**Background**

A rental firm lends welding equipment to shipyards and steel fabricators. Its customers run long fillet welds along stiffeners by hand, which is slow and uneven. The firm wants a portable welding carriage: a small, magnet-held four-wheel tractor that carries an ordinary MIG/MAG hand torch along the joint. Units go out to a new crew each week. They get dropped, spattered and returned dirty, so worn parts must be replaceable one by one with hand tools.

**Goals**

- Travel steadily at any speed from 100 to 1,500 mm/min, in both directions.
- Pull 200 N at the wheels on dry plate, to drag cables and hose.
- Follow the upright plate unaided, with fillet legs up to 10 mm, including over the finished weld.
- Hold torch necks of 16 to 22 mm; torch and carried hose weigh 3 kg.
- Let the welder shift the torch 30 mm in height and 35 mm across during a run, and set it from 45 to 55 degrees to the base plate.
- Stop travel and arc together at either end of the seam.
- Come off the plate without tools, with a hand force of at most 100 N.

**Constraints**

- Supply: 42 V from the wire feeder, 35 W at most.
- Size: within 420 mm along the seam, 360 mm across at its widest setting, and 300 mm high.
- Mass: at most 9 kg without torch, carried in one hand.
- Ground clearance: at least 5 mm.
- Work: steel plate of 8 mm or more, up to 100 °C under the wheels, with spatter and grinding dust.
- Volume: 400 a year. This is a middle-priced product; cost matters, but so does time out of hire.
- The maker is a small machine-building shop. It cannot pay for a die for any large part, and it assembles by hand with an arbor press.

**Design reasoning**

## What the seam asks of the carriage

**Grip.** I assume a friction of 0.4 between rubber and dry plate. A pull of 200 N then needs 500 N on the wheels. Carriage and torch weigh about 10 kg, or 98 N, so the magnet must add at least 402 N.

**Drive.** On 50 mm wheels, 200 N × 0.025 m = 5 N·m at the axles. The top speed of 1,500 mm/min is 9.5 rpm.

**Torch.** 30 N hangs in front of the body and about 110 mm to the side of its slides.

**Guiding.** The trailing guide passes over fresh weld, so it must touch the upright above a 10 mm leg.

## Choices that set the layout

| Question | Option | What decides | Result |
|---|---|---|---|
| Driven wheels | One axle | Carries about 299 N; needs friction of 0.67 | Rejected |
| | Both axles, joined by chain | 598 N; needs 0.33 | Chosen |
| Motor position | Across the body | 131 mm long; about 98 mm is free behind the heat shield | Rejected |
| | Along the seam, with bevel gears | Fits between the axles | Chosen |
| Hold-down | Fixed permanent magnet | About 500 N to lift off by hand | Rejected |
| | Electromagnet | The motor's 29 W leaves 6 W, and a power cut drops the hold | Rejected |
| | Permanent magnet on a lever | 60 to 91 N at the lever | Chosen |
| Body | Milled from solid | A 252 × 238 × 86 mm block weighs 14 kg | Rejected |
| | Sand casting | Walls mostly 3 to 4.5 mm, no die | Chosen |

## Magnet and lever

Three neodymium blocks of 45 × 35 × 10 mm sit under a steel yoke, 7.6 mm above the work. I estimate their pull at 500 N on thick plate. It acts 16.5 mm behind the pivot, and the lever's tip is 138 mm from it: 500 × 16.5 / 138 = 60 N. The yoke swings up 80 degrees, and an over-centre spring keeps it there.

Two screws in front of the pivot set the gap. They add 500 × 16.5 / 28 = 295 N, so the pivot shaft carries 795 N. Each half acts 47 mm from a bush, which gives 18.7 N·m. The 15.8 × 12.6 mm tube then sees about 125 MPa at its pin holes, taken as if they lay at the outermost fibre. Three times that at a hole's edge is 375 MPa; heat-treated 42CrMo4 yields above 650 MPa.

## From motor to tyre

The gear motor gives 5 N·m at 18 rpm. Bevels of 14 and 24 teeth turn this into 10.5 rpm and, after losses, 8.3 N·m. At the tyres that is 8.3 / 0.025 = 332 N and 10.5 × π × 50 = 1,650 mm/min.

- The motor is 42 mm across and its axis meets the axle only 25 mm above the work. Laid level it would cut through the floor, so it tilts up by 12 degrees.
- The pinion teeth carry a tangential force of about 680 N (5 N·m at a 7.4 mm mean radius). The pinion has two bearings of its own, so the gearbox supplies torque only.
- If the left wheels alone grip, the chain pulls 8.3 / 0.0123 = 675 N. A fixed eccentric of phenolic laminate takes up its slack.
- Each axle runs in two sealed 6000 bearings. Shims at the front set the bevel mesh.
- The tyres are FKM, because the plate may be at 100 °C. The magnets are of an SH grade for the same reason.

## Staying in the corner

Two 42 mm rollers stand 210 mm apart and run from 14 to 20.7 mm above the plate, clear of a 10 mm leg. The left arm is set 3 mm longer than the right. The carriage therefore steers into the upright by 0.8 degrees when it travels to the right. For travel to the left, the welder swaps the setting. Each arm slides 28 mm under two M6 screws.

## Placing the wire

Two crossed slides share one brass block, which is the nut of both M12 screws. One turn moves 1.75 mm, and at a lead angle of about 3 degrees the thread locks itself. Travel is 35 mm in height and 40 mm across.

A 19:1 worm sets the torch angle over 40 to 60 degrees. Its lead angle is 4.9 degrees, so it resists being driven back, and a wing screw locks it.

At 58 degrees the wire meets the corner with both slides near the middle. At 45 degrees it would land about 38 mm beyond the corner. The guide arms then go out by 20 mm, and each slide gives about 9 mm more.

## Stopping at the ends

A spring plunger at each end trips a switch 0.5 mm before it is pressed home. The torch shaft can stick out to x = 192 mm on the right. The right plunger is therefore 32 mm longer and trips at 195.5 mm. Stop button and end switches, wired in series, hold two relays: one feeds the motor, the other closes the torch trigger.

## Pieces and how they are made

| Pieces | Material | Process | What it asks of the shape |
|---|---|---|---|
| Body, handle post | Aluminium A356 | Sand casting, then milling | At least 1° draft, stock on milled faces |
| Bottom plate | Aluminium 5052 | Turret punching | One shallow pan, sloped walls |
| Control panel, heat plate | Aluminium 5052 | Laser, bending | Open folds |
| Spatter guard | Brass C260 | Laser, bending | Four bends in one strip |
| Guide arms, slide housings, stop blocks | Aluminium 6061 | Milling | Pocket corners of 4.5 mm or more |
| Axles, magnet shaft | 42CrMo4 | Turning, grinding | Stepped seats on the axles, one plain diameter on the shaft |
| Slide block | Brass C360 | Milling | Each half bored in one set-up |
| Worm wheel | Phosphor bronze | Turning, hobbing | Teeth stand clear of the sleeve |
| Hand knobs, 1,200 a year | Aluminium A380 | Die casting | Small die, 1 to 2° draft |
| Tyres, grip | FKM, EPDM | Rubber moulding | Parting on the tread's middle and on flute crests |

Gear motor, bevels, sprockets, chain, bearings, magnets, rods, switches and fasteners are bought.

## Wiring

One socket takes the 42 V supply and the trigger pair. The board limits the motor to a mean of 24 V and 1.25 A, and holds its speed by a Hall encoder. Four clips keep the leads off chain and axles. No internal lead crosses a moving joint. Slack under the panel lets it tilt up for service.

## Assembly and service

1. Fit handle, magnet stop, bushes and end switches to the painted body.
2. Feed the axles through gear and sprockets, then press in the bearings.
3. Fit the drive as one unit; close the chain; add shims, circlips and wheels.
4. Fit the magnet, its shaft and spring, then the board and the bottom plate.
5. Add stops, arms, guard and panel.
6. Bolt on the slides and the torch unit, both built on the bench.

A rear wheel comes off with one screw; for a front one, the guard and that side's guide arm come off first. A guide arm is held by two screws, the panel by four.

## Check against the brief

- **Speed:** top end met both ways, 1,650 mm/min. At 100 mm/min the motor turns at about 180 rpm; smoothness is to be tested.
- **Pull:** the drive gives 332 N. Grip depends on the estimated magnet force; to be tested. At 100 °C the magnets lose about 17% of their pull: 415 N is left, and 402 N needed. The loss on 8 mm plate is to be worked out too; the magnets may have to grow.
- **Following the upright:** 10 mm legs cleared, with rollers at 14 mm. Steering is to be tested.
- **Torch necks:** met, 16 to 22 mm. Sag of the slides under the 3 kg, and the torch's clearance to the carrying grip, are to be tested. A straight torch at 58 degrees would strike that grip: their axes pass 17 to 21 mm apart and need 26 to 29 mm. Its neck must bend clear, or the grip must move.
- **Torch travel:** met, 35 and 40 mm.
- **Torch angle:** met, 40 to 60 degrees. At 45 degrees only about 8 mm of slide travel is left downward and 11 mm to the rear. Whether that serves during a run is to be asked of the rental firm.
- **End stops:** to be tested. After the trip only 0.5 mm of plunger travel remains, and there is no brake beyond the shorted motor. At 25 mm/s that travel lasts 20 ms; if relay and motor take longer, the plunger needs more travel.
- **Release force:** about 60 N at the lever's tip. With the hand halfway along the grip, 107 mm out, and the spring's 0.9 N·m added, it is about 85 N. Friction in the bushes (0.15 × 500 N × 7.9 mm) makes it 91 N; to be tested. If the pull proves to be over 550 N, the lever must be longer.
- **Power:** the motor takes 1.2 A × 24 V = 29 W. A current limit of 1.55 A would let it take 37 W for about a second before cut-out. The limit is therefore 1.25 A, or 30 W, which leaves 5 W; relays, controls and rectifier should draw about 3 W of that. Only 4% of current is left above the rated load, but that load already stands for 332 N at the tyres. The running total is to be tested.
- **Size:** met, 364 × 324 × 263 mm with the arms fully out.
- **Mass:** the design figure is 7 kg. A rough estimate gives 8 kg, still under 9; to be weighed. Slides and torch unit put the centre of mass at about x = 24 mm. A grip of 138 mm would end there; the carriage would hang right end down and could twist out of one hand. The grip is therefore 188 mm long and ends at x = 73.5 mm, so that a gloved hand 100 mm wide fits over that centre. The height knob starts 31 mm further right. The torch comes off before carrying, as it may cross the hand's place at x = 4 mm. The weight puts 79 N × 115 mm = 9.1 N·m on the 13 mm neck of the grip's core, or 42 MPa, against a yield of about 275 MPa for 6061-T6. Jerks, fatigue and the neck's sharp corners are still to be worked out. Carrying is to be tested.
- **Ground clearance:** 5.8 mm on unloaded tyres; to be tested with the magnet down. Should the tyres sink by over 0.8 mm, pan and magnet must rise.
- **Heat and dirt:** FKM stands about 200 °C and SH magnets about 150 °C, and a foam gasket seals the panel. The bottom plate has no gasket and the slides stand open; both still need sealing against dust. Temperature inside is to be tested.
- **Replacing worn parts:** met for wheels and guide arms. A roller's pin must be driven out with a punch. For the glued jaw liners and pressed pivot bushes, a way with hand tools has yet to be found. The axle bearings sit too tight for bare hands: at the tight end of their fits I estimate 0.9 kN in the casting and 2.1 kN on the axle. The service kit therefore holds a ball-race puller, whose M8 screw needs about 3,000 N × 0.2 × 8 mm = 4.8 N·m for that, and a fitting sleeve to drive the new bearing in. Changing a bearing with them is to be tested. The seats stay as tight as they are, as a loose ring may creep in the warm casting.
- **Drops:** to be tested.
- **Large dies:** met, none needed.
- **Arbor press:** it has to reach the bearing seats inside the body; to be tested.
- **Price:** not costed.

design.py (build123d, millimetres) builds the pieces and their assembly, and ends with product, the parts list, where each made piece names the folder of its shop programs. Its other words: bodies: what moves as one, the first standing still; joins: how the copies of a body hold; joints: a tree, each at 0 in the pose drawn; stops: copies that meet at the end of a range; couples: gears, screws, belts and cables; followers: pushed along until they touch; rolls: how it runs on the floor; springs: their two ends; cables: drawn only; order: each copy with the way it comes from, and how far; show: about six seconds of the product at work; along: threaded on before the wire is fixed; carries: the load of its use; yearly: how many are made in a year; spec: the ratings, loads, sizes and flows of such a product; drives: what moves each axis; tools: tool points with their payload; tolerances: datums, sizes and fits that matter, by piece. Part 1 of 5:

FILE: design.py
"""Portable welding carriage: a magnet-held four-wheel tractor that carries a MIG/MAG hand torch along a fillet joint.

x runs along the seam, -y points to the upright plate, z is up from the work.
"""
import math
from functools import cache
from typing import NamedTuple

from build123d import *


PX, NX, PY, NY, PZ, NZ = (1, 0, 0), (-1, 0, 0), (0, 1, 0), (0, -1, 0), (0, 0, 1), (0, 0, -1)
SIDES = (-1, 1)  # left, right
UP, DOWN = (Align.CENTER, Align.CENTER, Align.MIN), (Align.CENTER, Align.CENTER, Align.MAX)
PITCH = {2: 0.4, 3: 0.5, 4: 0.7, 5: 0.8, 6: 1, 8: 1.25, 10: 1.5, 12: 1.75, 14: 1.5, 16: 2}  # ISO metric coarse; M14 is fine
TAP_DRILL = {2: 1.6, 3: 2.5, 4: 3.3, 5: 4.2, 6: 5, 8: 6.8, 10: 8.5, 12: 10.2, 14: 12.5, 16: 14}
CLEAR = {2: 2.4, 3: 3.4, 4: 4.5, 5: 5.5, 6: 6.6, 8: 9}
SUNK_HEAD = {3: 6.72, 4: 8.96, 6: 13.44}  # ISO 10642
WASHER = {5: (5.3, 10, 1), 6: (6.4, 12, 1.6)}  # ISO 7089: bore, outside, thickness
THIN_PLATE, PLATE, THICK_PLATE = 4.76, 7.94, 9.53  # stock thicknesses
LEAD_IN, PLAY, END_PLAY, PRESS = 0.5, 0.05, 0.2, 0.03  # chamfer; running clearances; interference of a seat before it is knurled
EDGE_BREAK = 0.25  # brushed onto the cut edges of sheet that a hand meets
REAM_OVER = 0.03  # a reamer for a sliding fit on drawn or ground stock
PIN_D, SHIM_T = 4, 0.5  # spring pins and dowels; a pack of shims, DIN 988, chosen at assembly


def sin(angle):
    return math.sin(math.radians(angle))


def cos(angle):
    return math.cos(math.radians(angle))


def tan(angle):
    return math.tan(math.radians(angle))


def frame(at, z=PZ, x=None):
    """The place whose origin lies at `at`, with its Z along z."""
    return Plane(origin=at, x_dir=x, z_dir=z).location


def point(place, *at):
    """Where a point of a placed piece lies."""
    return tuple(round(v, 4) for v in (place * Pos(*at)).position)


def way(place, *direction):
    """Where a direction of a placed piece points."""
    return tuple(round(v, 6) for v in (place * Pos(*direction)).position - place.position)


class Bore(NamedTuple):
    """A hole that starts at `at` and runs `along`. kind: drill, flat (flat-bottomed), tap, ream or bore. sink: its mouth's diameter at 90 degrees."""
    at: tuple
    along: tuple
    d: float
    depth: float
    kind: str = "drill"
    blind: bool = False
    sink: float = 0

    @property
    def pilot(self):
        """The drill that goes in first."""
        if self.kind == "ream":
            return round(self.d - 0.2, 1) if self.d <= 13 else math.floor(2 * self.d - 0.6) / 2
        return TAP_DRILL[self.d] if self.kind == "tap" else self.d

    @property
    def pilot_depth(self):
        return self.depth + self.blind * (2.5 * PITCH[self.d] if self.kind == "tap" else 0.6 if self.kind == "ream" else 0)


def tapped(at, along, d, depth, blind=False):
    return Bore(at, along, d, depth, "tap", blind)


def reamed(at, along, d, depth, blind=False):
    return Bore(at, along, d, depth, "ream", blind, round(d + 2 * LEAD_IN, 1))


def clearance(at, along, d, depth, sunk=False):
    return Bore(at, along, CLEAR[d], depth, sink=SUNK_HEAD[d] if sunk else 0)


WHEEL_D, WHEEL_W, RIM_D, WHEEL_DISH_D, WHEEL_DISH, TYRE_EDGE_R, TYRE_RIB_W, TYRE_RIB_H = 50, 20, 40, 32, 6.5, 1.5, 4, 1
WEB_HOLES, WEB_HOLE_D, WEB_HOLE_R = 6, 8, 11.5
AXLE_D, AXLE_Z = 10, WHEEL_D / 2
CHAIN_PITCH, CHAIN_LINKS, SPROCKET_TEETH = 6.35, 70, 12  # 04C roller chain
CHAIN_SPAN, CHAIN_SLACK = (CHAIN_LINKS - SPROCKET_TEETH) // 2, 0.2  # pitches between the axles; they stand so much closer
AXLE_X = (CHAIN_SPAN * CHAIN_PITCH - CHAIN_SLACK) / 2
CHAIN_Y, CHAIN_STRIP = 34, (160, 10, 1)  # the strip under the lower run: length, width, thickness
ROLLER_D, CHAIN_INNER, CHAIN_PLATE, CHAIN_H = 3.3, 3.1, 0.85, 6
SPROCKET_R = CHAIN_PITCH / 2 / sin(180 / SPROCKET_TEETH)
SPROCKET_OD, SPROCKET_T, SPROCKET_NECK_D, SPROCKET_NECK, SPROCKET_BACK, SPROCKET_SCREW_AT = 27.4, 2.8, 17.5, 4, 14.6, 9.5  # lengths from the chain
SPROCKET_BORE, GEAR_BORE, KEYED_HUB_D, SEAT_PLAY = 11, 12, 21, 0.02
AXLE_RAMP, AXLE_COLLAR_D, AXLE_COLLAR_W = (17, 20), 15, 4  # the journal rises to the sprocket's seat between these
BEARING_D, BEARING_W, BEARING_RING_D, BEARING_SEAT_D, SHOULDER_D = 26, 8, 15.1, 25.99, 22  # bearing 6000 in an M7 seat, on a j5 axle
BEARING_FACES = ((-1, -78), (1, 105))  # which way each bearing looks along y, and its outer face
CLIP_T, CLIP_GROOVE_D, CLIP_GROOVE_W = 1, 9.6, 1.1  # DIN 471
WHEEL_KEY, HUB_KEY = (3, 10, 1.8, 1.4), (4, 12, 2.5, 1.8)  # DIN 6885: width, length, depth in the shaft and in the hub
AXLE_SHIM_D, AXLE_PLAY = 16, 0.15  # the bevels thrust to the rear, so the front shims set their mesh; the rear ones leave this play
WHEEL_SEATS = [(s, y + s * (SHIM_T + CLIP_T + AXLE_PLAY * (s > 0))) for s, y in BEARING_FACES]  # the hubs' inner faces
HUB_SEAT = WHEEL_W - WHEEL_DISH + END_PLAY  # the washer seats on the axle's end, so that its screw loads neither circlip nor bearing
AXLE_ENDS = [y + s * HUB_SEAT for s, y in WHEEL_SEATS]
KEY_YS = [y + s * HUB_SEAT / 2 for s, y in WHEEL_SEATS]
END_WASHER, END_THREAD = (4.3, 16, 1.2), 12

# ---- Gear motor and bevels
MOTOR_D, GEARBOX_L, CAN_L, MOTOR_PILOT_D, MOTOR_PILOT_H, MOTOR_PCD, MOTOR_THREAD = 42, 50, 67, 25, 2.5, 35, 8
ENCODER_D, ENCODER_L, MOTOR_PLUG, MOTOR_PLUG_Y, PLUG_PITCH = 37.6, 14, (17.4, 5.8, 7), 8.4, 2.5
MOTOR_SHAFT_D, MOTOR_SHAFT_L, MOTOR_FLAT, MOTOR_FLAT_L = 8, 22, 3, 16
MOTOR_Y, MOTOR_TILT, MOTOR_FACE = 68, 12, 43.5  # the face stands this far from the bevels' apex
BEVEL_MODULE, PINION_TEETH, GEAR_TEETH, BEVEL_FACE, BEVEL_BACKLASH = 1.25, 14, 24, 5.5, 0.16
PINION_HUB_D, PINION_SHOULDER_D, PINION_SHOULDER, PINION_BACK = 12, 14.6, 17, 37  # lengths from the apex
GEAR_SHOULDER_D, GEAR_SHOULDER, GEAR_BACK, GEAR_SCREW_AT = 26, 12.5, 24, 18.5
# The pinion runs in two bearings of its own, so the gearbox gives torque only. The teeth's 710 N put 1080 N on the 6901 and 360 N on the 6801
PINION_BEARINGS = {"Pinion": (24, 6, 15.8, PINION_SHOULDER), "Pinion tail": (21, 5, 14.9, PINION_BACK - 5)}  # outside, width, inner ring, from the apex
MOUNT_T, MOUNT_HALF, MOUNT_FRONT, MOUNT_Y, MOUNT_SCREW_AT, MOUNT_BOSS_D, MOUNT_SHOULDER_D = 20, 20.5, 23, 95, (15.5, 15), 27.6, 19
MOUNT_TOP = MOTOR_FACE - PINION_SHOULDER
MOTOR = frame((AXLE_X, MOTOR_Y, AXLE_Z), (cos(MOTOR_TILT), 0, -sin(MOTOR_TILT)), PY) * Pos(0, 0, -MOTOR_FACE)
MOTOR_SCREWS = [(MOTOR_PCD / 2 * cos(a), MOTOR_PCD / 2 * sin(a)) for a in range(45, 360, 90)]
MOUNT_SCREWS = [(MOUNT_Y - MOTOR_Y, s * MOUNT_SCREW_AT[0], MOUNT_SCREW_AT[1]) for s in SIDES]
MOUNT_DOWEL, DOWEL_L, DOWEL_SEAT = (MOUNT_Y - MOTOR_Y, 0, MOUNT_SCREW_AT[1]), 10, 5
# An eccentric on the bracket lifts the chain's upper run: at its lowest for a new chain, half a turn on for 3 mm of slack
TENSIONER_D, TENSIONER_L, TENSIONER_THROW, TENSIONER_SINK, TENSIONER_AT = 22, 15, 4, 6, (-MOUNT_FRONT, 0, 11.5)
TENSIONER = frame(point(MOTOR, *TENSIONER_AT), NY, NZ)

# Three blocks, north, south and north down, pull about 500 N on thick plate; the lever peels them off with about 60 N
# That pull lowers their rear edge by 0.5 to 0.7, of the 1 that they stand over the pan
PIVOT_Y, PIVOT_Z, SHAFT_BORE, SHAFT_INSIDE, SHAFT_END_PLAY, MAGNET_SWING = -28, 46, 15.875, 12.6, 0.4, 80  # the shaft is ground from 5/8 tube
SHAFT_D = SHAFT_BORE - PLAY
MAGNETS, MAGNET_L, MAGNET_W, MAGNET_H, MAGNET_PITCH, MAGNET_Z, MAGNET_PLAY = 3, 45, 35, 10, 47.5, 7.6, 0.2
YOKE_L, YOKE_FRONT, YOKE_T, YOKE_SCREWS = 144, -1, 6.35, (7, 27)  # behind the pivot; YOKE_T: over the magnets
YOKE_REAR, MAGNET_Y = YOKE_FRONT + MAGNET_W, YOKE_FRONT + MAGNET_W / 2
YOKE_DROP = PIVOT_Z - MAGNET_Z - MAGNET_H - YOKE_T  # from the pivot down to the yoke's back
CHEEK_R, CHEEK_NOSE, CHEEK_NOSE_TOP, CHEEK_NOSE_FOOT, CHEEK_DROP, CHEEK_PIN_LEAN = 13, 33, -4, -12, 30, 35
GAP_SCREW_AT, GAP_HEAD, GAP_PAD_Z = 28, 2.8, 48  # the heads of two screws land on pads in the body
STOP_L, STOP_W, STOP_T, STOP_X, STOP_UP, STOP_SCREWS = 44, 9.525, 12.7, -5, 31, (-12, 12)
BUSH_D, BUSH_L, FLANGE_T, FLANGE_L, FLANGE_W, WELD_ROOM = 20, 11, 5, 34, 22, 2
LEVER_OUTLINE = [(-13, -10, 2), (0, -16, 6), (13, -16, 6), (78, 39, 60), (105, 88, 5), (96, 100, 5), (84, 101, 5), (50, 58, 60),
                 (-8, 4, 4)]  # y, z from the pivot, corner radius
LEVER_CREASE, LEVER_WAY, LEVER_TAPER = 77, 51, 3  # its grip thins from a crease so far out, in this direction, by this angle
LEVER_PLATE_OUTLINE = [(-14, -8, 2), (0, -15, 6), (12, -14, 6), (46, 18, 3), (27, 39, 2), (-12, 6.5, 4)]
LEVER_SCREWS = [(14, 1.5), (33, 19)]
CRANK_R, CRANK_HUB_R, CRANK_TIP_R, CRANK_ANGLE = 18, 12, 5, 180 - MAGNET_SWING / 2
ANCHOR_Y, SPRING_OUT, POST_D, POST_NECK_D, POST_NECK_W, POST_THREAD, POST_HEAD = 20, 7.5, 8, 5, 2, 7.5, 4.5
POST_SLOT, POST_RELIEF = (1.6, 1.6), (3.8, 1.6)  # width and depth; diameter and width
TOGGLE_SPRING = dict(wire=1.8, outer=12, active_coils=19, free_length=52.8)  # length inside the hooks; it holds the raised magnet with 0.7 N m

# ---- Body casting
SOLE, DECK_Z, END_X, WALL, END_WALL, DRAFT, STOCK, EDGE_R = 8.5, 92, 126, 3.6, 3, 1, 1.5, 3
PARTING, CAST_END = SOLE - STOCK, END_X + 3.5
SHOULDER_Y, NOSE_Y, NOSE_X, FRONT_Y, LEDGE_Z, REAR_Y = -59, -65.5, 80, -71, 47, 129.5
TOWER_X, STEP_Y = 63.5, 51  # the rear right corner is low
SLOPE, SLOPE_Y = 36, -4
RECESS_FLOOR, RECESS_Y, RECESS_CORNERS = 23, -60.5, [(73, -15, 84), (59, -17.5, 69), (61.5, -60.5, 51)]
PAD_X, PAD_Z, PAD_FRONT, PAD_REARS, PAD_FOOT, PAD_EDGE_R = 78, 94.5, -27, (27.5, 48.5), 69.5, 2.5
PAD_T = PAD_Z - DECK_Z + WALL
HUMP_X, HUMP_Z, HUMP_FRONT, HUMP_SHOULDER_X, HUMP_INNER_X = 125.7, 56.5, -108, 75, 55.5
ARCH_R = WHEEL_D / 2 + 2  # the wheel goes in through its cover's front, behind the guard
LIP_Y, LIP_Z, GUSSET_X = -78, 13, 24
GUSSET = [(GUSSET_X, LIP_Y, 6), (HUMP_INNER_X - 4, HUMP_FRONT + 2, 4), (HUMP_INNER_X + 2.5, HUMP_FRONT + 2), (HUMP_INNER_X + 2.5, FRONT_Y + 2)]
WELL_X, WELL_Y, WELL_Z, SKIRT_Z, ROOF_Z, ROOF_SLOPE = 55, 100, 53, 49, 56, 10  # wheel wells, 3 clear of the tyres as cast
WINDOW = (-112, 48, 41, 116)  # under the control panel
BOSS_X, BEARING_BOSS_D, BOSS_DRAFT, ROOT_R = 114, 34, 2, 2
LUGS = [(s * x, y, 90 - s * turn) for s in SIDES for x, y, turn in ((118.5, -27, 90), (118.5, 84, 90), (22, -64, 180), (30, 122.5, 0))]
BOTTOM_SCREWS = [(x, y) for x, y, _ in LUGS]
LUG_R, LUG_Z, LUG_FLARE = 5, 19, 10
HEAT_Y, HEAT_L, HEAT_H, HEAT_FOOT, BOTTOM_T, HEAT_SHEET_T = 25.5, 140, 66, 12, 0.76, 2
PAN_L, PAN_W, PAN_R, PAN_DEPTH = 148, 40, 3, 1.9  # the magnet lies in it, 5.8 above the work
BOTTOM_OUTLINE = [(s * x, y) for s in SIDES
                  for x, y in ((END_X - 1, FRONT_Y + 1), (END_X - 1, WELL_Y - 1), (WELL_X - 1, WELL_Y - 1), (WELL_X - 1, REAR_Y - 1))[::s]]
PIVOT = Pos(0, PIVOT_Y, PIVOT_Z)
LEVER_X = END_X + FLANGE_T + SHAFT_END_PLAY  # inner faces of the lever plate and of the crank
SHAFT_ENDS, CHEEK_PIN_X, CRANK_PIN_X = (WELD_ROOM - LEVER_X - THIN_PLATE, LEVER_X + PLATE), (YOKE_L + PLATE) / 2, LEVER_X + PLATE / 2
SPRING_X, CRANK_TIP = LEVER_X + PLATE + SPRING_OUT, (CRANK_R * cos(CRANK_ANGLE), CRANK_R * sin(CRANK_ANGLE))
REAR_WALL = frame((0, REAR_Y, PARTING), (0, -cos(DRAFT), -sin(DRAFT)), PX)  # outer face, Z into the body
STOP_WALL = PIVOT * Rot(MAGNET_SWING, 0, 0) * Pos(0, 0, STOP_T + WALL - YOKE_DROP)  # outer face, Z out of the body

# ---- Spatter guard
GUARD_X, GUARD_STEP_X, GUARD_FRONT, GUARD_BACK, GUARD_Z, GUARD_H, GUARD_T, GUARD_CORNER_R = 124, 49, -114, -75, 14, 36, 1.21, 5
GUARD_SCREWS = [(s * 38, 21) for s in SIDES]

# ---- Guide arms, from the roller's pin: x outward, y to the rear
ARM_X, ARM_Y, ARM_Z, ARM_H, ARM_T, ARM_L, ARM_LEAD = 105, -149, 11, 17, 15, 172, 3  # the left arm is set ARM_LEAD longer
NOSE_INNER, NOSE_REAR, NOSE_CORNER, NOSE_TIP, NOSE_FILLET, NOSE_BEVEL = -27, 20, -9, -16, 12, (7, 4)
SLOT_Y, SLOT_STEP, SLOT_EYES, SLOT_EYE_D, ARM_SET = 100, 13, 6, 8.5, 4  # the right arm is set ARM_SET out from its shortest
SLOT_W, SLOT_PLAY, SLOT_EYE_DEPTH = 6.2, 1, 3  # behind its eyes the slot is straight, and keeps the arm level on its two screws
ARM_SCREW_YS = [ARM_Y + SLOT_Y + ARM_SET + k * SLOT_STEP for k in (0, 3)]
ARM_CHANNEL = (10, 30, 92, 14)  # width, from, to, depth
GUIDE_ROLLER_D, GUIDE_ROLLER_H, ROLLER_BORE, ROLLER_ROOM_W, ROLLER_ROOM_H, ROLLER_PIN_D, ROLLER_HEAD_D, ROLLER_HEAD_H = 42, 6.7, 14, 46, 10, 12, 18, 3
ARM_INNER, ARM_EDGE_R = END_X - ARM_X, 2
ARM_OUTER = ARM_INNER + ARM_T

# ---- End stops
BLOCK_T, BLOCK_FRONT, BLOCK_REAR, BLOCK_TOP, BLOCK_CORNERS, BLOCK_EDGE_R = 18, 28.5, 72, 53, (6, 14), 5  # corner radii below and above
BLOCK_POCKET, BLOCK_POCKET_DEPTH, GUIDE_LOCK_X = (33, 47, 15.5, 47), 12, 8  # in its back; the guide's set screw, from the body
PLUNGER_Y, PLUNGER_Z, STUD_Z, STUD_L, STUD_IN, SCALLOP_D, SCALLOP = 58, 20, 38, 45, 1.5, 19, 3
# The guide sets the switch: with the plunger pressed home, it is screwed in a third of a turn past the click, and locked
GUIDE_D, GUIDE_THREAD, GUIDE_THREAD_L, GUIDE_RELIEF, GUIDE_ADJUST, GUIDE_BORE, GUIDE_FLOOR = 15, 14, 21.5, (11.7, 2.65), 1.5, 8, -5.5
GUIDE_LS = {"Left": 13.5, "Right": 45.5}  # the right plunger trips before the torch shaft, at its farthest, can strike
PLUNGER_HEAD_D, PLUNGER_HEAD_H, PLUNGER_SPRING_L, STEM_D, STEM_OUT, PLUNGER_STROKE = 11.5, 4, 13, 5, 2, 3
PLUNGER_SPRING = dict(wire=0.7, outer=7.2, active_coils=5, free_length=18)
# Subminiature lever switch, from the middle between its screws
MICRO_L, MICRO_FOOT, MICRO_TOP, MICRO_T, MICRO_SCREWS, MICRO_HOLE = 19.8, -2.9, 7.3, 6.4, (-4.75, 4.75), 2.35
MICRO_TABS, MICRO_TAB = (-8, 0.8, 8), (0.5, 3.5, 3.2)
MICRO_HINGE, MICRO_LEVER, MICRO_LIFT, MICRO_SWING, MICRO_OPERATE = (-8.6, 7.6), (16, 0.3, 3.6), 12.5, 10.5, 9.1
GUIDE_X = END_X + BLOCK_T + GUIDE_ADJUST  # its shoulder
STEM_IN_X = GUIDE_X - GUIDE_THREAD_L - STEM_OUT - PLUNGER_STROKE  # the tip of a plunger that is pressed home
MICRO_X, MICRO_Y, MICRO_Z = STEM_IN_X - MICRO_OPERATE + PITCH[GUIDE_THREAD] / 3, PLUNGER_Y + 3.5, PLUNGER_Z - 1.5
MICRO_SEAT_Z = MICRO_Z + MICRO_T / 2

# ---- Control panel
PANEL_BOX, PANEL_Z, PANEL_BEND_R, PANEL_SCREW_IN, PANEL_POST_L = (-124.5, 60.5, 27.5, 127.5), 114, 1.3, 8, 22  # PANEL_Z: underside of its top
PANEL_T = 1.21
GASKET_W, GASKET_T, GASKET_SQUEEZE = 3.5, 2, 0.35  # closed-cell foam between the panel's rim and the deck
PANEL_TOP, PANEL_RIM = PANEL_Z + PANEL_T, DECK_Z + GASKET_T * (1 - GASKET_SQUEEZE)
PANEL_SCREWS = [(x, y) for x in (PANEL_BOX[0] + PANEL_SCREW_IN, PANEL_BOX[1] - PANEL_SCREW_IN)
                for y in (PANEL_BOX[2] + PANEL_SCREW_IN, PANEL_BOX[3] - PANEL_SCREW_IN)]
BUTTONS, TOGGLES, POT_AT, SOCKET_AT = [(-97, 105), (-58, 105)], [(-45, 53), (30, 53)], (-13, 99), (31, 96)
FUSE_AT = (-79, 72)
SWITCH_HOLE, POT_HOLE, POT_TAB, SOCKET_HOLE, SOCKET_SCREW_R, SOCKET_SCREW_ANGLES = 12.2, 8.3, 11.5, 26, 20.5, (20, 140, 260)
SOCKET_SCREWS = [(SOCKET_SCREW_R * cos(a), SOCKET_SCREW_R * sin(a)) for a in SOCKET_SCREW_ANGLES]
EARTH_X, EARTH_Z = -75, 106.5
TICKS, TICK_SWEEP, TICK_R, TICK_L, TICK_W, TICK_DEPTH, DIAL_SET = 21, 300, 18.5, 3, 0.15, 0.3, -20
BOARD_L, BOARD_W, BOARD_T, BOARD_UP, BOARD_POST_L = 96, 64, 1.6, 46, 12
BOARD_SCREWS = [(x, y) for x in (-43, 43) for y in (-27, 27)]
BOARD = REAR_WALL * Pos(0, BOARD_UP, WALL + BOARD_POST_L)
BOARD_PLUGS = {"J1": (28, 26, 4), "J2": (-28, 26, 4), "J3": (-11, 26, 3), "J4": (-41, 14, 2), "J5": (41, 14, 2), "J6": (-41, -14, 2),
               "J7": (-14, -25, 3)}  # x, y, pins
# Clips keep the leads on the walls, away from axles, chain and bevels. Z points into the room and Y along the wires
TIE_HOLE, TIE_LOOP, TIE_WALL, TIE_W, TIE_GRIP = 4.8, (10, 8), 1.2, 5, WALL + 0.1
END_TIE, STEP_TIE, WELL_TIE = (40, 41), (90, 75), (-64, 45)  # y, z on both ends; x, z on the step and on the left wheel well

# ---- Handle
POST_X, POST_T, POST_FRONT, POST_REAR, POST_WAIST, POST_WAIST_Z = -124.5, 10, -13, 26.5, 2.5, 200
FOOT_L, FOOT_TOE, FOOT_H, POST_SCREWS = 45, 12, 44, [(-109, 7), (-91, 7)]
GRIP_Y, GRIP_Z, POST_HEAD_R, POST_HOLES, POST_HOLE_D = 5, 243, 20, [(16, 224), (4, 191)], 6
GRIP_D, GRIP_L, GRIP_END_R, GRIP_FLUTES, FLUTE_R, FLUTE_DEPTH, FLUTE_IN = 36, 188, 11, 8, 7, 1, 13  # it reaches over the centre of mass, at x = 24
GRIP_RINGS, GRIP_RING_R = [(18.2, 6), (18.2, 177), (17.3, 181.5)], 0.9  # grooves round its ends: radius, distance from the post
CORE_D, CORE_BORE, CORE_BOSS_L, CORE_L, CORE_THREAD, CORE_STUD_L = 25.4, 22, 24, 154, 16, 22

# ---- Slides. A housing lies with its knob end at y = 0 and its open face at z = 0
SCREW_DEPTH, ROD_D, ROD_PROUD, POCKET_DEPTH, POCKET_R, POCKET_START = 8, 8, 1.5, 18, 4.5, 9
ROD_BORE = ROD_D + REAM_OVER
JOURNAL_D, JOURNAL_L, NECK_W, NECK_L, BULGE_R, SLIDE_PAD = 12.5, 6, 28, 12, 10, 2
HEIGHT_X, HEIGHT_Y, HEIGHT_TOP, HEIGHT_L, HEIGHT_W, HEIGHT_T, HEIGHT_RODS, HEIGHT_POCKET_W, HEIGHT_PAD_L = 123, -3, 219.5, 110, 68, 23, 21, 56, 51
CROSS_X, CROSS_END, CROSS_Z, CROSS_L, CROSS_W, CROSS_T, CROSS_RODS, CROSS_POCKET_W, CROSS_PAD_L = 120, 71, 166, 131, 52, 25, 15, 44, 57
NUT_L, NUT_DEPTH, NUT_R, HEIGHT_RANGE, CROSS_RANGE, CROSS_POCKET_END, CROSS_RIB = 30, 17, 5, (-17, 18), (-20, 20), 111, 3
NUT_LUG, NUT_WEB = 7, 3  # each nut bears at its two ends
ROD_FLOAT = 0.4  # one rod of each pair runs in a slot, so that their distance can't bind
HEIGHT_NUT_Z = HEIGHT_TOP - POCKET_START - HEIGHT_RANGE[1] - NUT_L / 2
CROSS_NUT_Y = CROSS_END - CROSS_POCKET_END + CROSS_RANGE[1] + NUT_L / 2
HEIGHT = frame((HEIGHT_X, HEIGHT_Y, HEIGHT_TOP), NX, NY)
CROSS = frame((CROSS_X, CROSS_END, CROSS_Z), PX, NZ)
SLIDE_BLOCK = Pos((HEIGHT_X + CROSS_X) / 2, HEIGHT_Y, CROSS_Z)
LEAD_D, LEAD_L, LEAD_COLLAR_D, LEAD_COLLAR_H, E_CLIP, HEIGHT_ROD_L, CROSS_ROD_L = 12, 98, 19, 2.5, (9, 18.5, 1.1), 110, 130
STUB_D, STUB_L, STUB_FLAT, STUB_FLAT_L, KNOB_SCREW_AT = 10, 16, 4, 8, 8
KNOB_D, KNOB_H, KNOB_RIM_H, KNOB_HUB_D, KNOB_WALL, KNOB_FLUTES, KNOB_FLUTE_R, KNOB_FLUTE_DEPTH, KNOB_DRAFT, KNOB_CORE_D = 52, 35, 14, 18, 2, 8, 9, 1.6, 2, 9.4
BRACKET_W, BRACKET_Z, BRACKET_TOP, BRACKET_FOOT_T, BRACKET_STEP_T, BRACKET_LEG_T = 64, 68, 141, 8, 10, 6
BRACKET_FOOT_SCREWS, BRACKET_LEG_SCREWS, HEIGHT_LOCK_Z = [(-12, 80), (20, 80)], [(HEIGHT_Y + s * 12, 130) for s in SIDES], 118
BRACKET_WINDOWS = [(4, 80, 18), (-26, 80, 12), (-25, 120, 12), (19, 120, 12), (HEIGHT_Y, 121, 12)]  # y, z, diameter
CROSS_LOCK_Y, CROSS_SPARE = -52, (-54.5, 178)

# ---- Link plate and torch angle unit
LINK_X = CROSS_X - CROSS_T - SLIDE_PAD  # its inner face
LINK_OUTLINE = [(0, 189, 9), (-42, 189, 8), (-103, 130.5, 12), (-132.5, 130.5, 5.5), (-132.5, 119, 5.5), (-112, 119, 8), (-102, 123, 10), (-92, 119, 8),
                (-68, 110, 5), (-41, 137, 8), (0, 137, 9)]
LINK_SCREWS, LINK_SPARES, TOE_SCREWS = [(-34.5, 178), (-34.5, 148)], [(-14.5, 178), (-14.5, 148), (-54.5, 165), (-54.5, 135)], [(-80, 123), (-126, 124.7)]
WORM_X, WORM_Y, CASE_Z, CASE_H, CASE_D, CASE_TAIL_Y, CASE_BACK_Y, CASE_COVE = 112, -125, 88, 44, 34, -74, -86, (8.2, 219)  # cove: radius, direction
WORM_MODULE, WORM_PCD, WORM_L, WHEEL_TEETH, WORM_WHEEL_W, WORM_BACKLASH = 1.5, 17.5, 23, 19, 10, 0.08
WORM_LEAD, WORM_ANGLE = math.pi * WORM_MODULE, round(math.degrees(math.atan(WORM_MODULE / WORM_PCD)), 1)
WORM_BORE, WORM_FLOOR, WORM_NECK_D, WORM_FOOT_D, WORM_FOOT_L, WORM_JOURNAL_D, WORM_SHIM_D = 21.5, 10, 13.5, 8, 7, 11, 14
CAP_T, CAP_SPIGOT, CAP_NECK_D, CAP_NECK_H, CAP_SCREW_R, CAP_SCREW_ANGLES = 2.5, 3, 18, 5.5, 13.4, (115, 295)
CAP_SCREWS = [(CAP_SCREW_R * cos(a), CAP_SCREW_R * sin(a)) for a in CAP_SCREW_ANGLES]
TORCH_Y, TORCH_Z, TORCH_ANGLE, TORCH_RANGE = WORM_Y + (WORM_PCD + WORM_MODULE * WHEEL_TEETH) / 2, 112, 58, (40, 60)
WHEEL_ROOM_D, SLEEVE_D, SLEEVE_LEFT, COLLAR_D, COLLAR_END, BALL_X, BALL_D = 32.5, 18, 95, 30, 158, 151, 16
COVER_D, COVER_XS, COVER_HUB_D, COVER_START = 34, (99, 103.5), 22, 96  # it shuts the wheel in, and is the sleeve's second bearing
LOCK_X, LOCK_SEAT_Y, LOCK_L, LOCK_TRACK = 123, -84.5, 16, (17.4, 6)  # a wing screw clamps the sleeve, on a track of this diameter and width
GREASE_AT = (-127, 95)
LIMIT_PIN_D, LIMIT_PIN_L, LIMIT_PIN_R, LIMIT_PIN_OUT = 6, 12, 13.5, 3.5
TORCH_SHAFT_D, TORCH_SHAFT_END, TORCH_FLAT, TORCH_FLAT_XS, SHOULDER_RING_D, SHOULDER_RING_L = 13, 175, 5.5, (129, 166), 17, 16
CLAMP = Pos(0, TORCH_Y, TORCH_Z) * Rot(TORCH_ANGLE, 0, 0)  # Y along the torch, Z along the stud
TORCH_AXIS = frame((0, TORCH_Y, TORCH_Z), PX, way(CLAMP, *NY))  # Z along the shaft, X toward the wire

# ---- Torch clamp, for necks of 16 to 22
TORCH_X, TORCH_NECKS, JAW_W, JAW_END, JAW_TOP, JAW_FLOOR, JAW_BLOCK_FLOOR = 4, (16, 22), 32, 62, 18.5, -22.5, -12  # its mouth opens to 22.6
VEE_Z, VEE_LEFT, VEE_RIGHT, VEE_R = -18.5, 11, 18, 6
JAW_LIP, JAW_SEAT, JAW_PIN_X, LINER_T, LINER_W, LINER_FROM = 5, 18, 53, 2, 9, 6.2
BRIDGE_X, BRIDGE_END, BRIDGE_T, BRIDGE_SCREWS, BRIDGE_SINK = TORCH_X - 10, TORCH_X + 38, THICK_PLATE, [(TORCH_X + 25, s * 10) for s in SIDES], 5
CLAMP_STUD_D, CLAMP_STUD_L, SHOE_D, SHOE_T, SHOE_PEG_D, SHOE_PEG_L = 10, 48, 14, 2.5, 5, 6
HEX_AF, HEX_T, HEX_CHAMFER, HEX_GAP = 38, 10, 0.8, 0.5
SHOE_Z = round(VEE_Z + (LINER_T + TORCH_NECKS[0] / 2) / sin(45) + TORCH_NECKS[0] / 2, 1)


# ---------------------------------------------------------------- features that many pieces share
def eased(section):
    """The corners of a half section (r, z); a third number breaks that corner by a chamfer."""
    points = []
    for before, (r, z, *chamfered), after in zip(section[-1:] + section[:-1], section, section[1:] + section[:1]):
        if chamfered:
            points += [(r + (p[0] - r) * chamfered[0] / math.dist(p[:2], (r, z)), z + (p[1] - z) * chamfered[0] / math.dist(p[:2], (r, z)))
                       for p in (before, after)]
        else:
            points.append((r, z))
    return points


def half_section(section):
    with BuildSketch(Plane.XZ) as half:
        Polygon(*eased(section), align=None)
    return half.sketch


def rounded_outline(corners, plane=Plane.XY):
    """A polygon through (u, v) or (u, v, corner radius)."""
    with BuildSketch(plane) as outline:
        Polygon(*[c[:2] for c in corners], align=None)
        for u, v, *radius in corners:
            if radius:
                fillet(outline.vertices().sort_by_distance((u, v, 0))[0], radius[0])
    return outline.sketch


def hole_shape(hole):
    r, mouth = hole.d / 2, max(hole.sink, hole.d) / 2
    section = [(0, -0.5), (mouth, -0.5), *([(mouth, 0), (r, mouth - r)] if hole.sink else []), (r, hole.depth)]
    if hole.blind and hole.kind in ("drill", "tap", "ream"):
        section += [(hole.pilot / 2, hole.depth), (hole.pilot / 2, hole.pilot_depth)] * (hole.kind != "drill")
        section.append((0, hole.pilot_depth + hole.pilot / 2 / tan(70)))
    else:
        section.append((0, hole.depth))
    return Solid.revolve(Face(Wire.make_polygon([(u, 0, v) for u, v in section])), 360, Axis.Z).moved(frame(hole.at, hole.along))


def make_holes(holes):
    """Drills, reams and taps the piece that is being built."""
    add([hole_shape(hole) for hole in holes], mode=Mode.SUBTRACT)


def block(xs, ys, zs, mode=Mode.ADD):
    with Locations((sum(xs) / 2, sum(ys) / 2, sum(zs) / 2)):
        Box(abs(xs[1] - xs[0]), abs(ys[1] - ys[0]), abs(zs[1] - zs[0]), mode=mode)


def rod(at, along, d, length, mode=Mode.ADD):
    with Locations(frame(at, along)):
        Cylinder(d / 2, length, align=UP, mode=mode)


def rectangle(x0, x1, y0, y1, r=0):
    return [(x, y, r) if r else (x, y) for x, y in ((x0, y0), (x1, y0), (x1, y1), (x0, y1))]


def mirrored(holes):
    return [h._replace(at=(-h.at[0], *h.at[1:]), along=(-h.along[0], *h.along[1:])) for h in holes]


def turned(section, holes=()):
    with BuildPart() as piece:
        revolve(half_section(section), Axis.Z)
        if holes:
            make_holes(holes)
    return piece.part


def flat_piece(corners, thickness, holes=()):
    with BuildPart() as piece:
        extrude(rounded_outline(corners), thickness, dir=PZ)
        if holes:
            make_holes(holes)
    return piece.part


# ---------------------------------------------------------------- body
def drafted(corners, top, planes=(), inset=0.0, radius=0.0, foot=PARTING, draft=DRAFT):
    """A block that rises from the parting with draft, trimmed by planes whose normals point outward, its upper edges rounded."""
    with BuildPart() as lump:
        extrude(rounded_outline(corners, Plane.XY.offset(foot)), top - foot, dir=PZ, taper=draft)
        for plane in planes:
            split(bisect_by=plane.offset(-inset), keep=Keep.BOTTOM)
        if radius:
            fillet([e for e in lump.edges() if e.center().Z > foot + 0.1], radius)
    return lump.part


SLOPE_PLANE = Plane((0, SLOPE_Y, DECK_Z), z_dir=(0, -sin(SLOPE), cos(SLOPE)))
ROOF_PLANE = Plane((END_X, 0, ROOF_Z), z_dir=(sin(ROOF_SLOPE), 0, cos(ROOF_SLOPE)))


def recess(inset):
    """The scoop in the front slope that the torch passes over."""
    a, b, c = (Vector(p) for p in RECESS_CORNERS)
    flank = (b - a).cross(c - a).normalized()
    flank *= math.copysign(1, flank.X)
    floor = Plane((0, RECESS_Y, DECK_Z + (RECESS_Y - SLOPE_Y) * tan(SLOPE)), z_dir=(0, sin(RECESS_FLOOR), -cos(RECESS_FLOOR)))
    with BuildPart() as scoop:
        block((-END_X, END_X), (RECESS_Y - 20, 10), (LIP_Z, PAD_Z + 10))
        for plane in (Plane(STOP_WALL.position, z_dir=way(STOP_WALL, *NZ)), floor,
                      *(Plane((s * a.X, a.Y, a.Z), z_dir=(s * flank.X, flank.Y, flank.Z)) for s in SIDES)):
            split(bisect_by=plane.offset(inset), keep=Keep.BOTTOM)
        fillet([e for e in scoop.edges() if RECESS_Y - 10 < e.center().Y < 0 and e.center().Z < PAD_Z], EDGE_R + inset)
    return scoop.part


def shell_block(inset):
    """Sloping front, deck and rear tower in one."""
    end, tower, step, rear = (END_X - END_WALL if inset else CAST_END), TOWER_X - inset, STEP_Y - inset, REAR_Y - inset
    front = [(-end, SHOULDER_Y + inset), (end, SHOULDER_Y + inset)]
    with BuildPart() as shell:
        add(drafted([*front, (end, step), (tower, step), (tower, rear), (-end, rear)], DECK_Z - inset, [SLOPE_PLANE], inset, EDGE_R if inset else EDGE_R + 2))
        add(drafted(rectangle(-NOSE_X, NOSE_X, NOSE_Y + inset, SHOULDER_Y + 15), DECK_Z, [SLOPE_PLANE], inset))
        add(recess(inset), mode=Mode.SUBTRACT)
    return shell.part


def hump(side, inset, front, rear):
    """The cover of a front wheel."""
    shoulder = Plane((side * HUMP_SHOULDER_X, 0, HUMP_Z), z_dir=(-side, 0, 1))
    xs = sorted((side * (HUMP_INNER_X + inset), side * (HUMP_X - inset)))
    return drafted(rectangle(*xs, front, rear), HUMP_Z - inset, [shoulder], inset, EDGE_R)


def deck_pad(side, rear):
    """The raised corner that carries the handle, or the slides; the left one has stock on top."""
    inner, outer = side * (PAD_X - 1), side * (END_X + 2)
    corners = [(inner, PAD_FRONT, 5), (outer, PAD_FRONT, 9), (outer, rear + 1, 5), (inner, rear + 1, 5)]
    with BuildPart() as pad:
        add(drafted(corners[::side], PAD_Z + STOCK * (side < 0), foot=PAD_FOOT, draft=3))
        fillet(pad.edges().group_by(Axis.Z)[-1], PAD_EDGE_R)
    return pad.part


def boss(at, along, d, height):
    """A drafted boss from its face to its wall, with a fillet at its root."""
    root = d / 2 + height * tan(BOSS_DRAFT)
    fillet_r = min(ROOT_R, 0.8 * height)
    section = [(0, 0), (d / 2, 0), (root, height, fillet_r), (root + ROOT_R, height), (root + ROOT_R, height + 1), (0, height + 1)]
    with BuildPart() as lump:
        revolve(rounded_outline(section, Plane.XZ), Axis.Z)
    return lump.part.moved(frame(at, along))


def leant(z):
    """How far a drafted wall has leant in at this height."""
    return (z - PARTING) * tan(DRAFT)


@cache
def body_skin():
    """The outside of the casting, with stock on its ends, sole and left pad."""
    with BuildPart() as lip:
        add(drafted(GUSSET + [(-x, *rest) for x, *rest in GUSSET[::-1]], LIP_Z))
        fillet(lip.edges().group_by(Axis.Z)[-1], 1)
    with BuildPart() as skin:
        add(shell_block(0))
        add(drafted(rectangle(WELL_X - 5, CAST_END - 0.5, STEP_Y - 10, REAR_Y + 5), DECK_Z, [ROOF_PLANE],
                    radius=EDGE_R) & drafted(rectangle(0, CAST_END + 5, 0, REAR_Y - 0.5), DECK_Z))
        add(drafted(rectangle(-NOSE_X, NOSE_X, FRONT_Y, SHOULDER_Y), LEDGE_Z, radius=1.5))
        add(lip.part)
        for side, rear in zip(SIDES, PAD_REARS):
            add(hump(side, 0, HUMP_FRONT, SHOULDER_Y + 12))
            add(deck_pad(side, rear))
        land = rectangle(-END_X - 1, TOWER_X - leant(DECK_Z - 8) - 0.1, PANEL_BOX[2], REAR_Y - leant(DECK_Z - 8) - 0.1, 2)  # flat under the panel's gasket
        add(drafted(land, DECK_Z, foot=DECK_Z - 8))
        for x, z in GUARD_SCREWS:  # bosses that hold the guard off the hot front wall
            add(drafted(rectangle(x - 6, x + 6, GUARD_BACK - STOCK, FRONT_Y + 2), z + 7, radius=2))
        seams = [(0, FRONT_Y, LIP_Z), *[(side * AXLE_X, SLOPE_Y - (DECK_Z - HUMP_Z) / tan(SLOPE), HUMP_Z) for side in SIDES]]
        fillet([skin.edges().sort_by_distance(seam)[0] for seam in seams], 2)
    return skin.part


END_BOSSES = [  # y, z, diameter, x of the face
    (PIVOT_Y, PIVOT_Z, BUSH_D + 8, BOSS_X), *[(y, ARM_Z + ARM_H / 2, 13, BOSS_X) for y in ARM_SCREW_YS], (PLUNGER_Y, STUD_Z, 15, BOSS_X)]
RIGHT_BOSSES = [*[(y, z, 13, BOSS_X) for y, z in BRACKET_FOOT_SCREWS], (ANCHOR_Y, PIVOT_Z, 11, BOSS_X + 3)]


@cache
def main_room():
    """What the main core leaves hollow, with the window under the panel. Each boss draws square to its own wall, or to the roof."""
    inner, wall_y, cut = END_X - END_WALL, FRONT_Y + WALL, Mode.SUBTRACT
    with BuildPart() as room:
        add(shell_block(WALL))
        add(drafted(rectangle(WELL_X - 15, inner - 0.1, STEP_Y - 20, REAR_Y - WALL - 1), DECK_Z, [ROOF_PLANE], WALL, EDGE_R))
        add(drafted(rectangle(-NOSE_X + 2, NOSE_X - 2, wall_y, SHOULDER_Y + 12), LEDGE_Z - WALL, radius=EDGE_R))
        for side in SIDES:
            add(hump(side, WALL, wall_y + 0.1, SHOULDER_Y + 20))
            xs = sorted((side * (PAD_X + WALL + 1), side * (inner - 2.5)))
            add(drafted(rectangle(*xs, PAD_FRONT + WALL + 3, 10), PAD_Z - PAD_T, foot=PAD_FOOT - 5, radius=EDGE_R))
        add(drafted(rectangle(*WINDOW, 10), DECK_Z + 8, foot=DECK_Z - 6))
        add(drafted(rectangle(-CAST_END - 5, WALL - WELL_X, WELL_Y - WALL, REAR_Y + 5), WELL_Z + WALL, radius=EDGE_R + WALL, foot=PARTING - 1), mode=cut)
        add(drafted(rectangle(WELL_X - WALL, CAST_END + 5, WELL_Y - WALL, REAR_Y + 5), ROOF_Z + 12, radius=EDGE_R + WALL, foot=PARTING - 1), mode=cut)
        for side in SIDES:
            for y, z, d, x in END_BOSSES + RIGHT_BOSSES * (side > 0):
                add(boss((side * x, y, z), (side, 0, 0), d, inner - leant(z - d) - x + 0.1), mode=cut)
            add(boss((side * AXLE_X, WELL_Y - WALL - 1, AXLE_Z), PY, BEARING_BOSS_D - 4, 1.8), mode=cut)
            shelf = rectangle(PLUNGER_Y - 10, MICRO_Y + 8.5, MICRO_SEAT_Z - STOCK, STUD_Z - 5, ROOT_R)  # seat of the end switch
            extrude(rounded_outline(shelf, Plane.YZ.offset(side * (MICRO_X - 3.5))), END_X - MICRO_X + 3, dir=(side, 0, 0), taper=-BOSS_DRAFT, mode=cut)
            add(boss((side * CHEEK_PIN_X, PIVOT_Y - GAP_SCREW_AT, GAP_PAD_Z - STOCK), PZ, 12, HUMP_Z - WALL - GAP_PAD_Z + STOCK + 0.1), mode=cut)
        block((WELL_X - 1, AXLE_X - 15), (MOUNT_Y - STOCK, WELL_Y - 1), (0, ROOF_Z + 8), cut)  # seat of the motor bracket
        lug = [(-LUG_R, -LUG_R / 2 - 2, LUG_R - 1), (2 * LUG_R, -LUG_R / 2 - 2 - 3 * LUG_R * tan(LUG_FLARE))]
        for x, y, turn in LUGS:
            outline = rounded_outline(lug + [(u, -v, *r) for u, v, *r in lug[::-1]])
            extrude(outline.moved(Pos(x, y, LUG_Z) * Rot(0, 0, turn)), LUG_Z, dir=NZ, mode=cut)
        for x, y in PANEL_SCREWS:
            add(boss((x, y, DECK_Z - 9), PZ, 12, 9 - WALL + 0.1), mode=cut)
    return room.part


@cache
def front_well(side):
    x, face = side * AXLE_X, BEARING_FACES[0][1] + 0.5
    with BuildPart() as well:
        add(hump(side, WALL, HUMP_FRONT + WALL, FRONT_Y))
        with BuildSketch(Plane.XZ.offset(12 - HUMP_FRONT)):
            with Locations((x, AXLE_Z)):
                Circle(ARCH_R)
            foot = ARCH_R + leant(AXLE_Z)
            Polygon((x - foot, PARTING), (x + foot, PARTING), (x + ARCH_R, AXLE_Z), (x - ARCH_R, AXLE_Z), align=None)
            Polygon(*rectangle(x - foot, x + foot, -ARCH_R, PARTING), align=None, mode=Mode.SUBTRACT)
        extrude(amount=12 + 3 * WALL, dir=PY)
        add(boss((x, face, AXLE_Z), PY, BEARING_BOSS_D, FRONT_Y - face + 0.1), mode=Mode.SUBTRACT)
    return well.part


@cache
def rear_well(side):
    inner, face = END_X - END_WALL, BEARING_FACES[1][1] - 0.5
    top, planes = (DECK_Z, [ROOF_PLANE]) if side > 0 else (WELL_Z, [])
    with BuildPart() as well:
        add(drafted(rectangle(*sorted((side * WELL_X, side * inner)), WELL_Y, REAR_Y + 12), top, planes, WALL, EDGE_R))
        add(drafted(rectangle(*sorted((side * (inner - 12), side * (CAST_END + 10))), WELL_Y + 0.1, REAR_Y + 11), SKIRT_Z, radius=EDGE_R))
        add(boss((side * AXLE_X, face, AXLE_Z), NY, BEARING_BOSS_D, face - WELL_Y + 0.1), mode=Mode.SUBTRACT)
    return well.part


TIES = [*[frame((s * (END_X - END_WALL - leant(END_TIE[1])), *END_TIE), (-s * cos(DRAFT), 0, -sin(DRAFT)), PY) for s in SIDES],
        frame((STEP_TIE[0], STEP_Y - WALL - leant(STEP_TIE[1]), STEP_TIE[1]), (0, -cos(DRAFT), -sin(DRAFT)), (0, -sin(DRAFT), cos(DRAFT))),
        frame((WELL_TIE[0], WELL_Y - WALL + leant(WELL_TIE[1] + 1), WELL_TIE[1]), (0, -cos(DRAFT), sin(DRAFT)), (0, sin(DRAFT), cos(DRAFT)))]
WALL_HOLES = [  # square to the leaning walls
    *[clearance(point(STOP_WALL, STOP_X + x, STOP_UP, 0), way(STOP_WALL, *NZ), 4, WALL + 0.5) for x in STOP_SCREWS],
    *[clearance(point(REAR_WALL, x, BOARD_UP + y, 0), way(REAR_WALL, *PZ), 3, WALL + 0.5) for x, y in BOARD_SCREWS],
    *[Bore(point(place, 0, 0, -WALL), way(place, *PZ), TIE_HOLE, WALL + 0.5) for place in TIES]]
END_HOLES = [
    Bore((END_X, PIVOT_Y, PIVOT_Z), NX, BUSH_D, END_X - BOSS_X, "bore", sink=BUSH_D + 1),
    Bore((END_X, PLUNGER_Y, PLUNGER_Z), NX, GUIDE_THREAD + 0.1, END_X - STEM_IN_X + GUIDE_ADJUST + 0.5, "bore", True, GUIDE_THREAD + 1),
    tapped((END_X, PLUNGER_Y, STUD_Z), NX, 8, END_X - BOSS_X),
    *[tapped((END_X, y, ARM_Z + ARM_H / 2), NX, 6, END_X - BOSS_X) for y in ARM_SCREW_YS]]
MOUNT_SEAT_Y = WELL_Y - 1
BODY_HOLES = [
    *END_HOLES, *mirrored(END_HOLES),
    *[tapped((END_X, y, z), NX, 6, END_X - BOSS_X) for y, z in BRACKET_FOOT_SCREWS],
    tapped((END_X, ANCHOR_Y, PIVOT_Z), NX, 5, END_X - BOSS_X - 3),
    *[Bore((side * AXLE_X, y, AXLE_Z), (0, -s, 0), SHOULDER_D, 13) for side in SIDES for s, y in BEARING_FACES],
    *[Bore((side * AXLE_X, y, AXLE_Z), (0, -s, 0), BEARING_SEAT_D, BEARING_W, "bore", True, BEARING_D + 2) for side in SIDES for s, y in BEARING_FACES],
    *[tapped((x, GUARD_BACK, z), PY, 5, FRONT_Y + WALL + 0.5 - GUARD_BACK) for x, z in GUARD_SCREWS],
    *[Bore((x, WELL_Y + 1.5, z), NY, 10, WELL_Y + 1.5 - MOUNT_SEAT_Y, "flat", True) for x, _, z in (point(MOTOR, *p) for p in MOUNT_SCREWS)],
    *[clearance((x, MOUNT_SEAT_Y, z), NY, 5, MOUNT_SEAT_Y - MOUNT_Y) for x, _, z in (point(MOTOR, *p) for p in MOUNT_SCREWS)],
    *[Bore((x, WELL_Y + 1, z), NY, PIN_D + REAM_OVER, WELL_Y + 1 - MOUNT_Y, "ream") for x, _, z in [point(MOTOR, *MOUNT_DOWEL)]],
    *[tapped((x, y, SOLE), PZ, 3, LUG_Z - SOLE) for x, y in BOTTOM_SCREWS],
    *[tapped((s * MICRO_X, MICRO_Y + y, MICRO_SEAT_Z), PZ, 2, 5, True) for s in SIDES for y in MICRO_SCREWS],
    *[Bore((s * CHEEK_PIN_X, PIVOT_Y - GAP_SCREW_AT, GAP_PAD_Z - STOCK), PZ, 13, STOCK, "flat", True) for s in SIDES],
    *[clearance((x, y, PAD_Z), NZ, 6, PAD_T + 0.5) for x, y in POST_SCREWS],
    *[tapped((x, y, DECK_Z), NZ, 4, 9) for x, y in PANEL_SCREWS]]
MICRO_SEATS = [(*sorted((s * (MICRO_X - 9), s * (MICRO_X + 11))), PLUNGER_Y - 15, MICRO_Y + 14) for s in SIDES]
MOUNT_SEAT = (WELL_X - 12, AXLE_X - 5, MOUNT_Y - 16, MOUNT_Y, ROOF_Z)


@cache
def make_body():
    with BuildPart() as body:
        add(body_skin())
        add([main_room(), *[well(side) for well in (front_well, rear_well) for side in SIDES]], mode=Mode.SUBTRACT)
        block((-END_X, END_X), (-2 * REAR_Y, 2 * REAR_Y), (SOLE, PAD_Z), Mode.INTERSECT)  # ends, sole and handle pad are faced
        for x, z in GUARD_SCREWS:
            block((x - 8, x + 8), (GUARD_BACK - 4, GUARD_BACK), (LIP_Z + 0.5, z + 10), Mode.SUBTRACT)
        for seat in MICRO_SEATS:
            extrude(rounded_outline(rectangle(*seat, 4)), MICRO_SEAT_Z, dir=PZ, mode=Mode.SUBTRACT)
        extrude(rounded_outline(rectangle(*MOUNT_SEAT[:4], 7.95)), MOUNT_SEAT[4], dir=PZ, mode=Mode.SUBTRACT)
        make_holes(BODY_HOLES)
        make_holes(WALL_HOLES)
    return body.part


# ---------------------------------------------------------------- sheet pieces on the body
BOTTOM_HOLES = [clearance((x, y, 0), PZ, 3, BOTTOM_T) for x, y in BOTTOM_SCREWS]
PAN_Y = PIVOT_Y + MAGNET_Y

def make_bottom_plate():
    """A pan with walls at 45 degrees is embossed in it, which lets the magnet come close to the work."""
    floor = rectangle(-PAN_L / 2, PAN_L / 2, PAN_Y - PAN_W / 2, PAN_Y + PAN_W / 2, PAN_R)
    with BuildPart() as plate:
        extrude(rounded_outline(BOTTOM_OUTLINE), BOTTOM_T, dir=PZ)
        for z, mode in ((0, Mode.ADD), (BOTTOM_T, Mode.SUBTRACT)):
            extrude(rounded_outline(floor, Plane.XY.offset(z - PAN_DEPTH)), PAN_DEPTH, dir=PZ, taper=-45, mode=mode)
        make_holes(BOTTOM_HOLES)
    return plate.part


def make_heat_plate():
    """An angle between the hot front and the drive. Its foot lies on z = 0, its front face on y = 0."""
    t = BOTTOM_T
    with BuildPart() as plate:
        section = [(-HEAT_FOOT, 0), (t, 0, 2 * t), (t, HEAT_H), (0, HEAT_H), (0, t, t), (-HEAT_FOOT, t)]
        extrude(rounded_outline(section, Plane.YZ), HEAT_L / 2, both=True)
    return plate.part


HEAT_SHEET = rectangle(-HEAT_L / 2 + 2, HEAT_L / 2 - 2, 3, HEAT_H - 2, 3)


def make_heat_sheet():
    return flat_piece(HEAT_SHEET, HEAT_SHEET_T)


STRIP_OUTLINE = rectangle(-CHAIN_STRIP[0] / 2, CHAIN_STRIP[0] / 2, -CHAIN_STRIP[1] / 2, CHAIN_STRIP[1] / 2, 2)


def make_chain_strip():
    return flat_piece(STRIP_OUTLINE, CHAIN_STRIP[2])


def make_spatter_guard():
    """A brass strip that steps back round the torch. Its lower edge lies on z = 0."""
    t = GUARD_T
    front = [(GUARD_X, GUARD_FRONT), (GUARD_STEP_X - t / 2, GUARD_FRONT, 2 * t), (GUARD_STEP_X - t / 2, GUARD_BACK - t, t)]
    rear = [(GUARD_STEP_X + t / 2, GUARD_BACK, 2 * t), (GUARD_STEP_X + t / 2, GUARD_FRONT + t, t), (GUARD_X, GUARD_FRONT + t)]
    half = front[::-1] + rear[::-1]
    with BuildPart() as guard:
        extrude(rounded_outline(half + [(-x, *rest) for x, *rest in half[::-1]]), GUARD_H, dir=PZ)
        fillet([e for e in guard.edges().filter_by(Axis.Y) if abs(e.center().X) > GUARD_X - 1], GUARD_CORNER_R)
        rim = [e for e in guard.edges() if abs(e.center().Z - GUARD_H / 2) > 1 or abs(e.center().X) > GUARD_X - 1]
        chamfer([e for e in rim if abs(e.length - t) > 0.01], EDGE_BREAK)
        make_holes([clearance((x, GUARD_BACK, z - GUARD_Z), NY, 5, t) for x, z in GUARD_SCREWS])
    return guard.part


PANEL_HOLES = [  # x, y, diameter
    *[(x, y, CLEAR[4]) for x, y in PANEL_SCREWS], *[(x, y, SWITCH_HOLE) for x, y in (*BUTTONS, *TOGGLES, FUSE_AT)],
    (*POT_AT, POT_HOLE), (POT_AT[0] - POT_TAB, POT_AT[1], 3), (*SOCKET_AT, SOCKET_HOLE),
    *[(SOCKET_AT[0] + x, SOCKET_AT[1] + y, CLEAR[3]) for x, y in SOCKET_SCREWS]]
TICK_ANGLES = [90 - TICK_SWEEP / 2 + k * TICK_SWEEP / (TICKS - 1) for k in range(TICKS)]
PANEL_BEND, PANEL_GAP = PANEL_BEND_R + PANEL_T, 0.3  # outer radius; gap at the corners


def make_control_panel():
    """A folded tray, open side down; its corners are filled with sealant before it is painted. The underside of its top lies on z = 0."""
    x0, x1, y0, y1 = PANEL_BOX
    t, bend, rim = PANEL_T, PANEL_BEND, PANEL_RIM - PANEL_Z

    def channel(a, b, plane):
        return rounded_outline([(a, rim), (a + t, rim), (a + t, 0, PANEL_BEND_R), (b - t, 0, PANEL_BEND_R), (b - t, rim), (b, rim), (b, t, bend), (a, t, bend)],
                               plane)

    with BuildPart() as panel:
        extrude(channel(y0, y1, Plane.YZ.offset(x0 + bend)), x1 - x0 - 2 * bend, dir=PX)
        extrude(channel(x0, x1, Plane.XZ.offset(-y0 - bend)), y1 - y0 - 2 * bend, dir=PY)
        for ys in ((y0, y0 + t), (y1 - t, y1)):  # the long flanges close the corners
            block((x0, x1), ys, (rim, -PANEL_BEND_R - PANEL_GAP))
        for xs in ((x0, x0 + t), (x1 - t, x1)):
            block(xs, (y0 + t + PANEL_GAP, y1 - t - PANEL_GAP), (rim, -PANEL_BEND_R - PANEL_GAP))
        skirt = [e for e in panel.edges() if e.center().Z < -2 * PANEL_BEND]
        chamfer([e for e in skirt if e.length > 2 * t], EDGE_BREAK)
        make_holes([*[Bore((x, y, 0), PZ, d, t) for x, y, d in PANEL_HOLES], clearance((EARTH_X, y0, EARTH_Z - PANEL_Z), PY, 4, t)])
        with Locations(*[Pos(*POT_AT, t) * Rot(0, 0, a) * Pos(TICK_R + TICK_L / 2, 0) for a in TICK_ANGLES]):
            Box(TICK_L, TICK_W, 2 * TICK_DEPTH, mode=Mode.SUBTRACT)
    return panel.part


GASKET_OUTLINE = rectangle(*PANEL_BOX, 1)
GASKET_WINDOW = rectangle(*[v + s * GASKET_W for v, s in zip(PANEL_BOX, (1, -1, 1, -1))], 1)


def make_panel_gasket():
    with BuildPart() as gasket:
        extrude(rounded_outline(GASKET_OUTLINE), GASKET_T, dir=PZ)
        extrude(rounded_outline(GASKET_WINDOW), GASKET_T, dir=PZ, mode=Mode.SUBTRACT)
    return gasket.part


BOARD_OUTLINE, BOARD_HOLE = rectangle(-BOARD_L / 2, BOARD_L / 2, -BOARD_W / 2, BOARD_W / 2, 2), 3.2


def make_control_board():
    return flat_piece(BOARD_OUTLINE, BOARD_T, [Bore((x, y, 0), PZ, BOARD_HOLE, BOARD_T) for x, y in BOARD_SCREWS])


# ---------------------------------------------------------------- running gear
CLIP_GROOVES = [sorted((y, y - s * CLIP_GROOVE_W)) for s, y in WHEEL_SEATS]
SPROCKET_SEAT_END, GEAR_SEAT_END = CHAIN_Y + SPROCKET_BACK, MOTOR_Y + GEAR_BACK  # each hub stops on a shoulder
SPROCKET_KEY_Y, GEAR_KEY_Y = SPROCKET_SEAT_END - HUB_KEY[1] / 2 - 2, GEAR_SEAT_END - HUB_KEY[1] / 2 - 2
KEYSEATS = [*[(y, AXLE_D, WHEEL_KEY) for y in KEY_YS], (SPROCKET_KEY_Y, SPROCKET_BORE, HUB_KEY), (GEAR_KEY_Y, GEAR_BORE, HUB_KEY)]
AXLE_END_HOLES = [tapped((0, 0, y), (0, 0, -s), 4, END_THREAD, True)._replace(sink=5) for (s, _), y in zip(BEARING_FACES, AXLE_ENDS)]
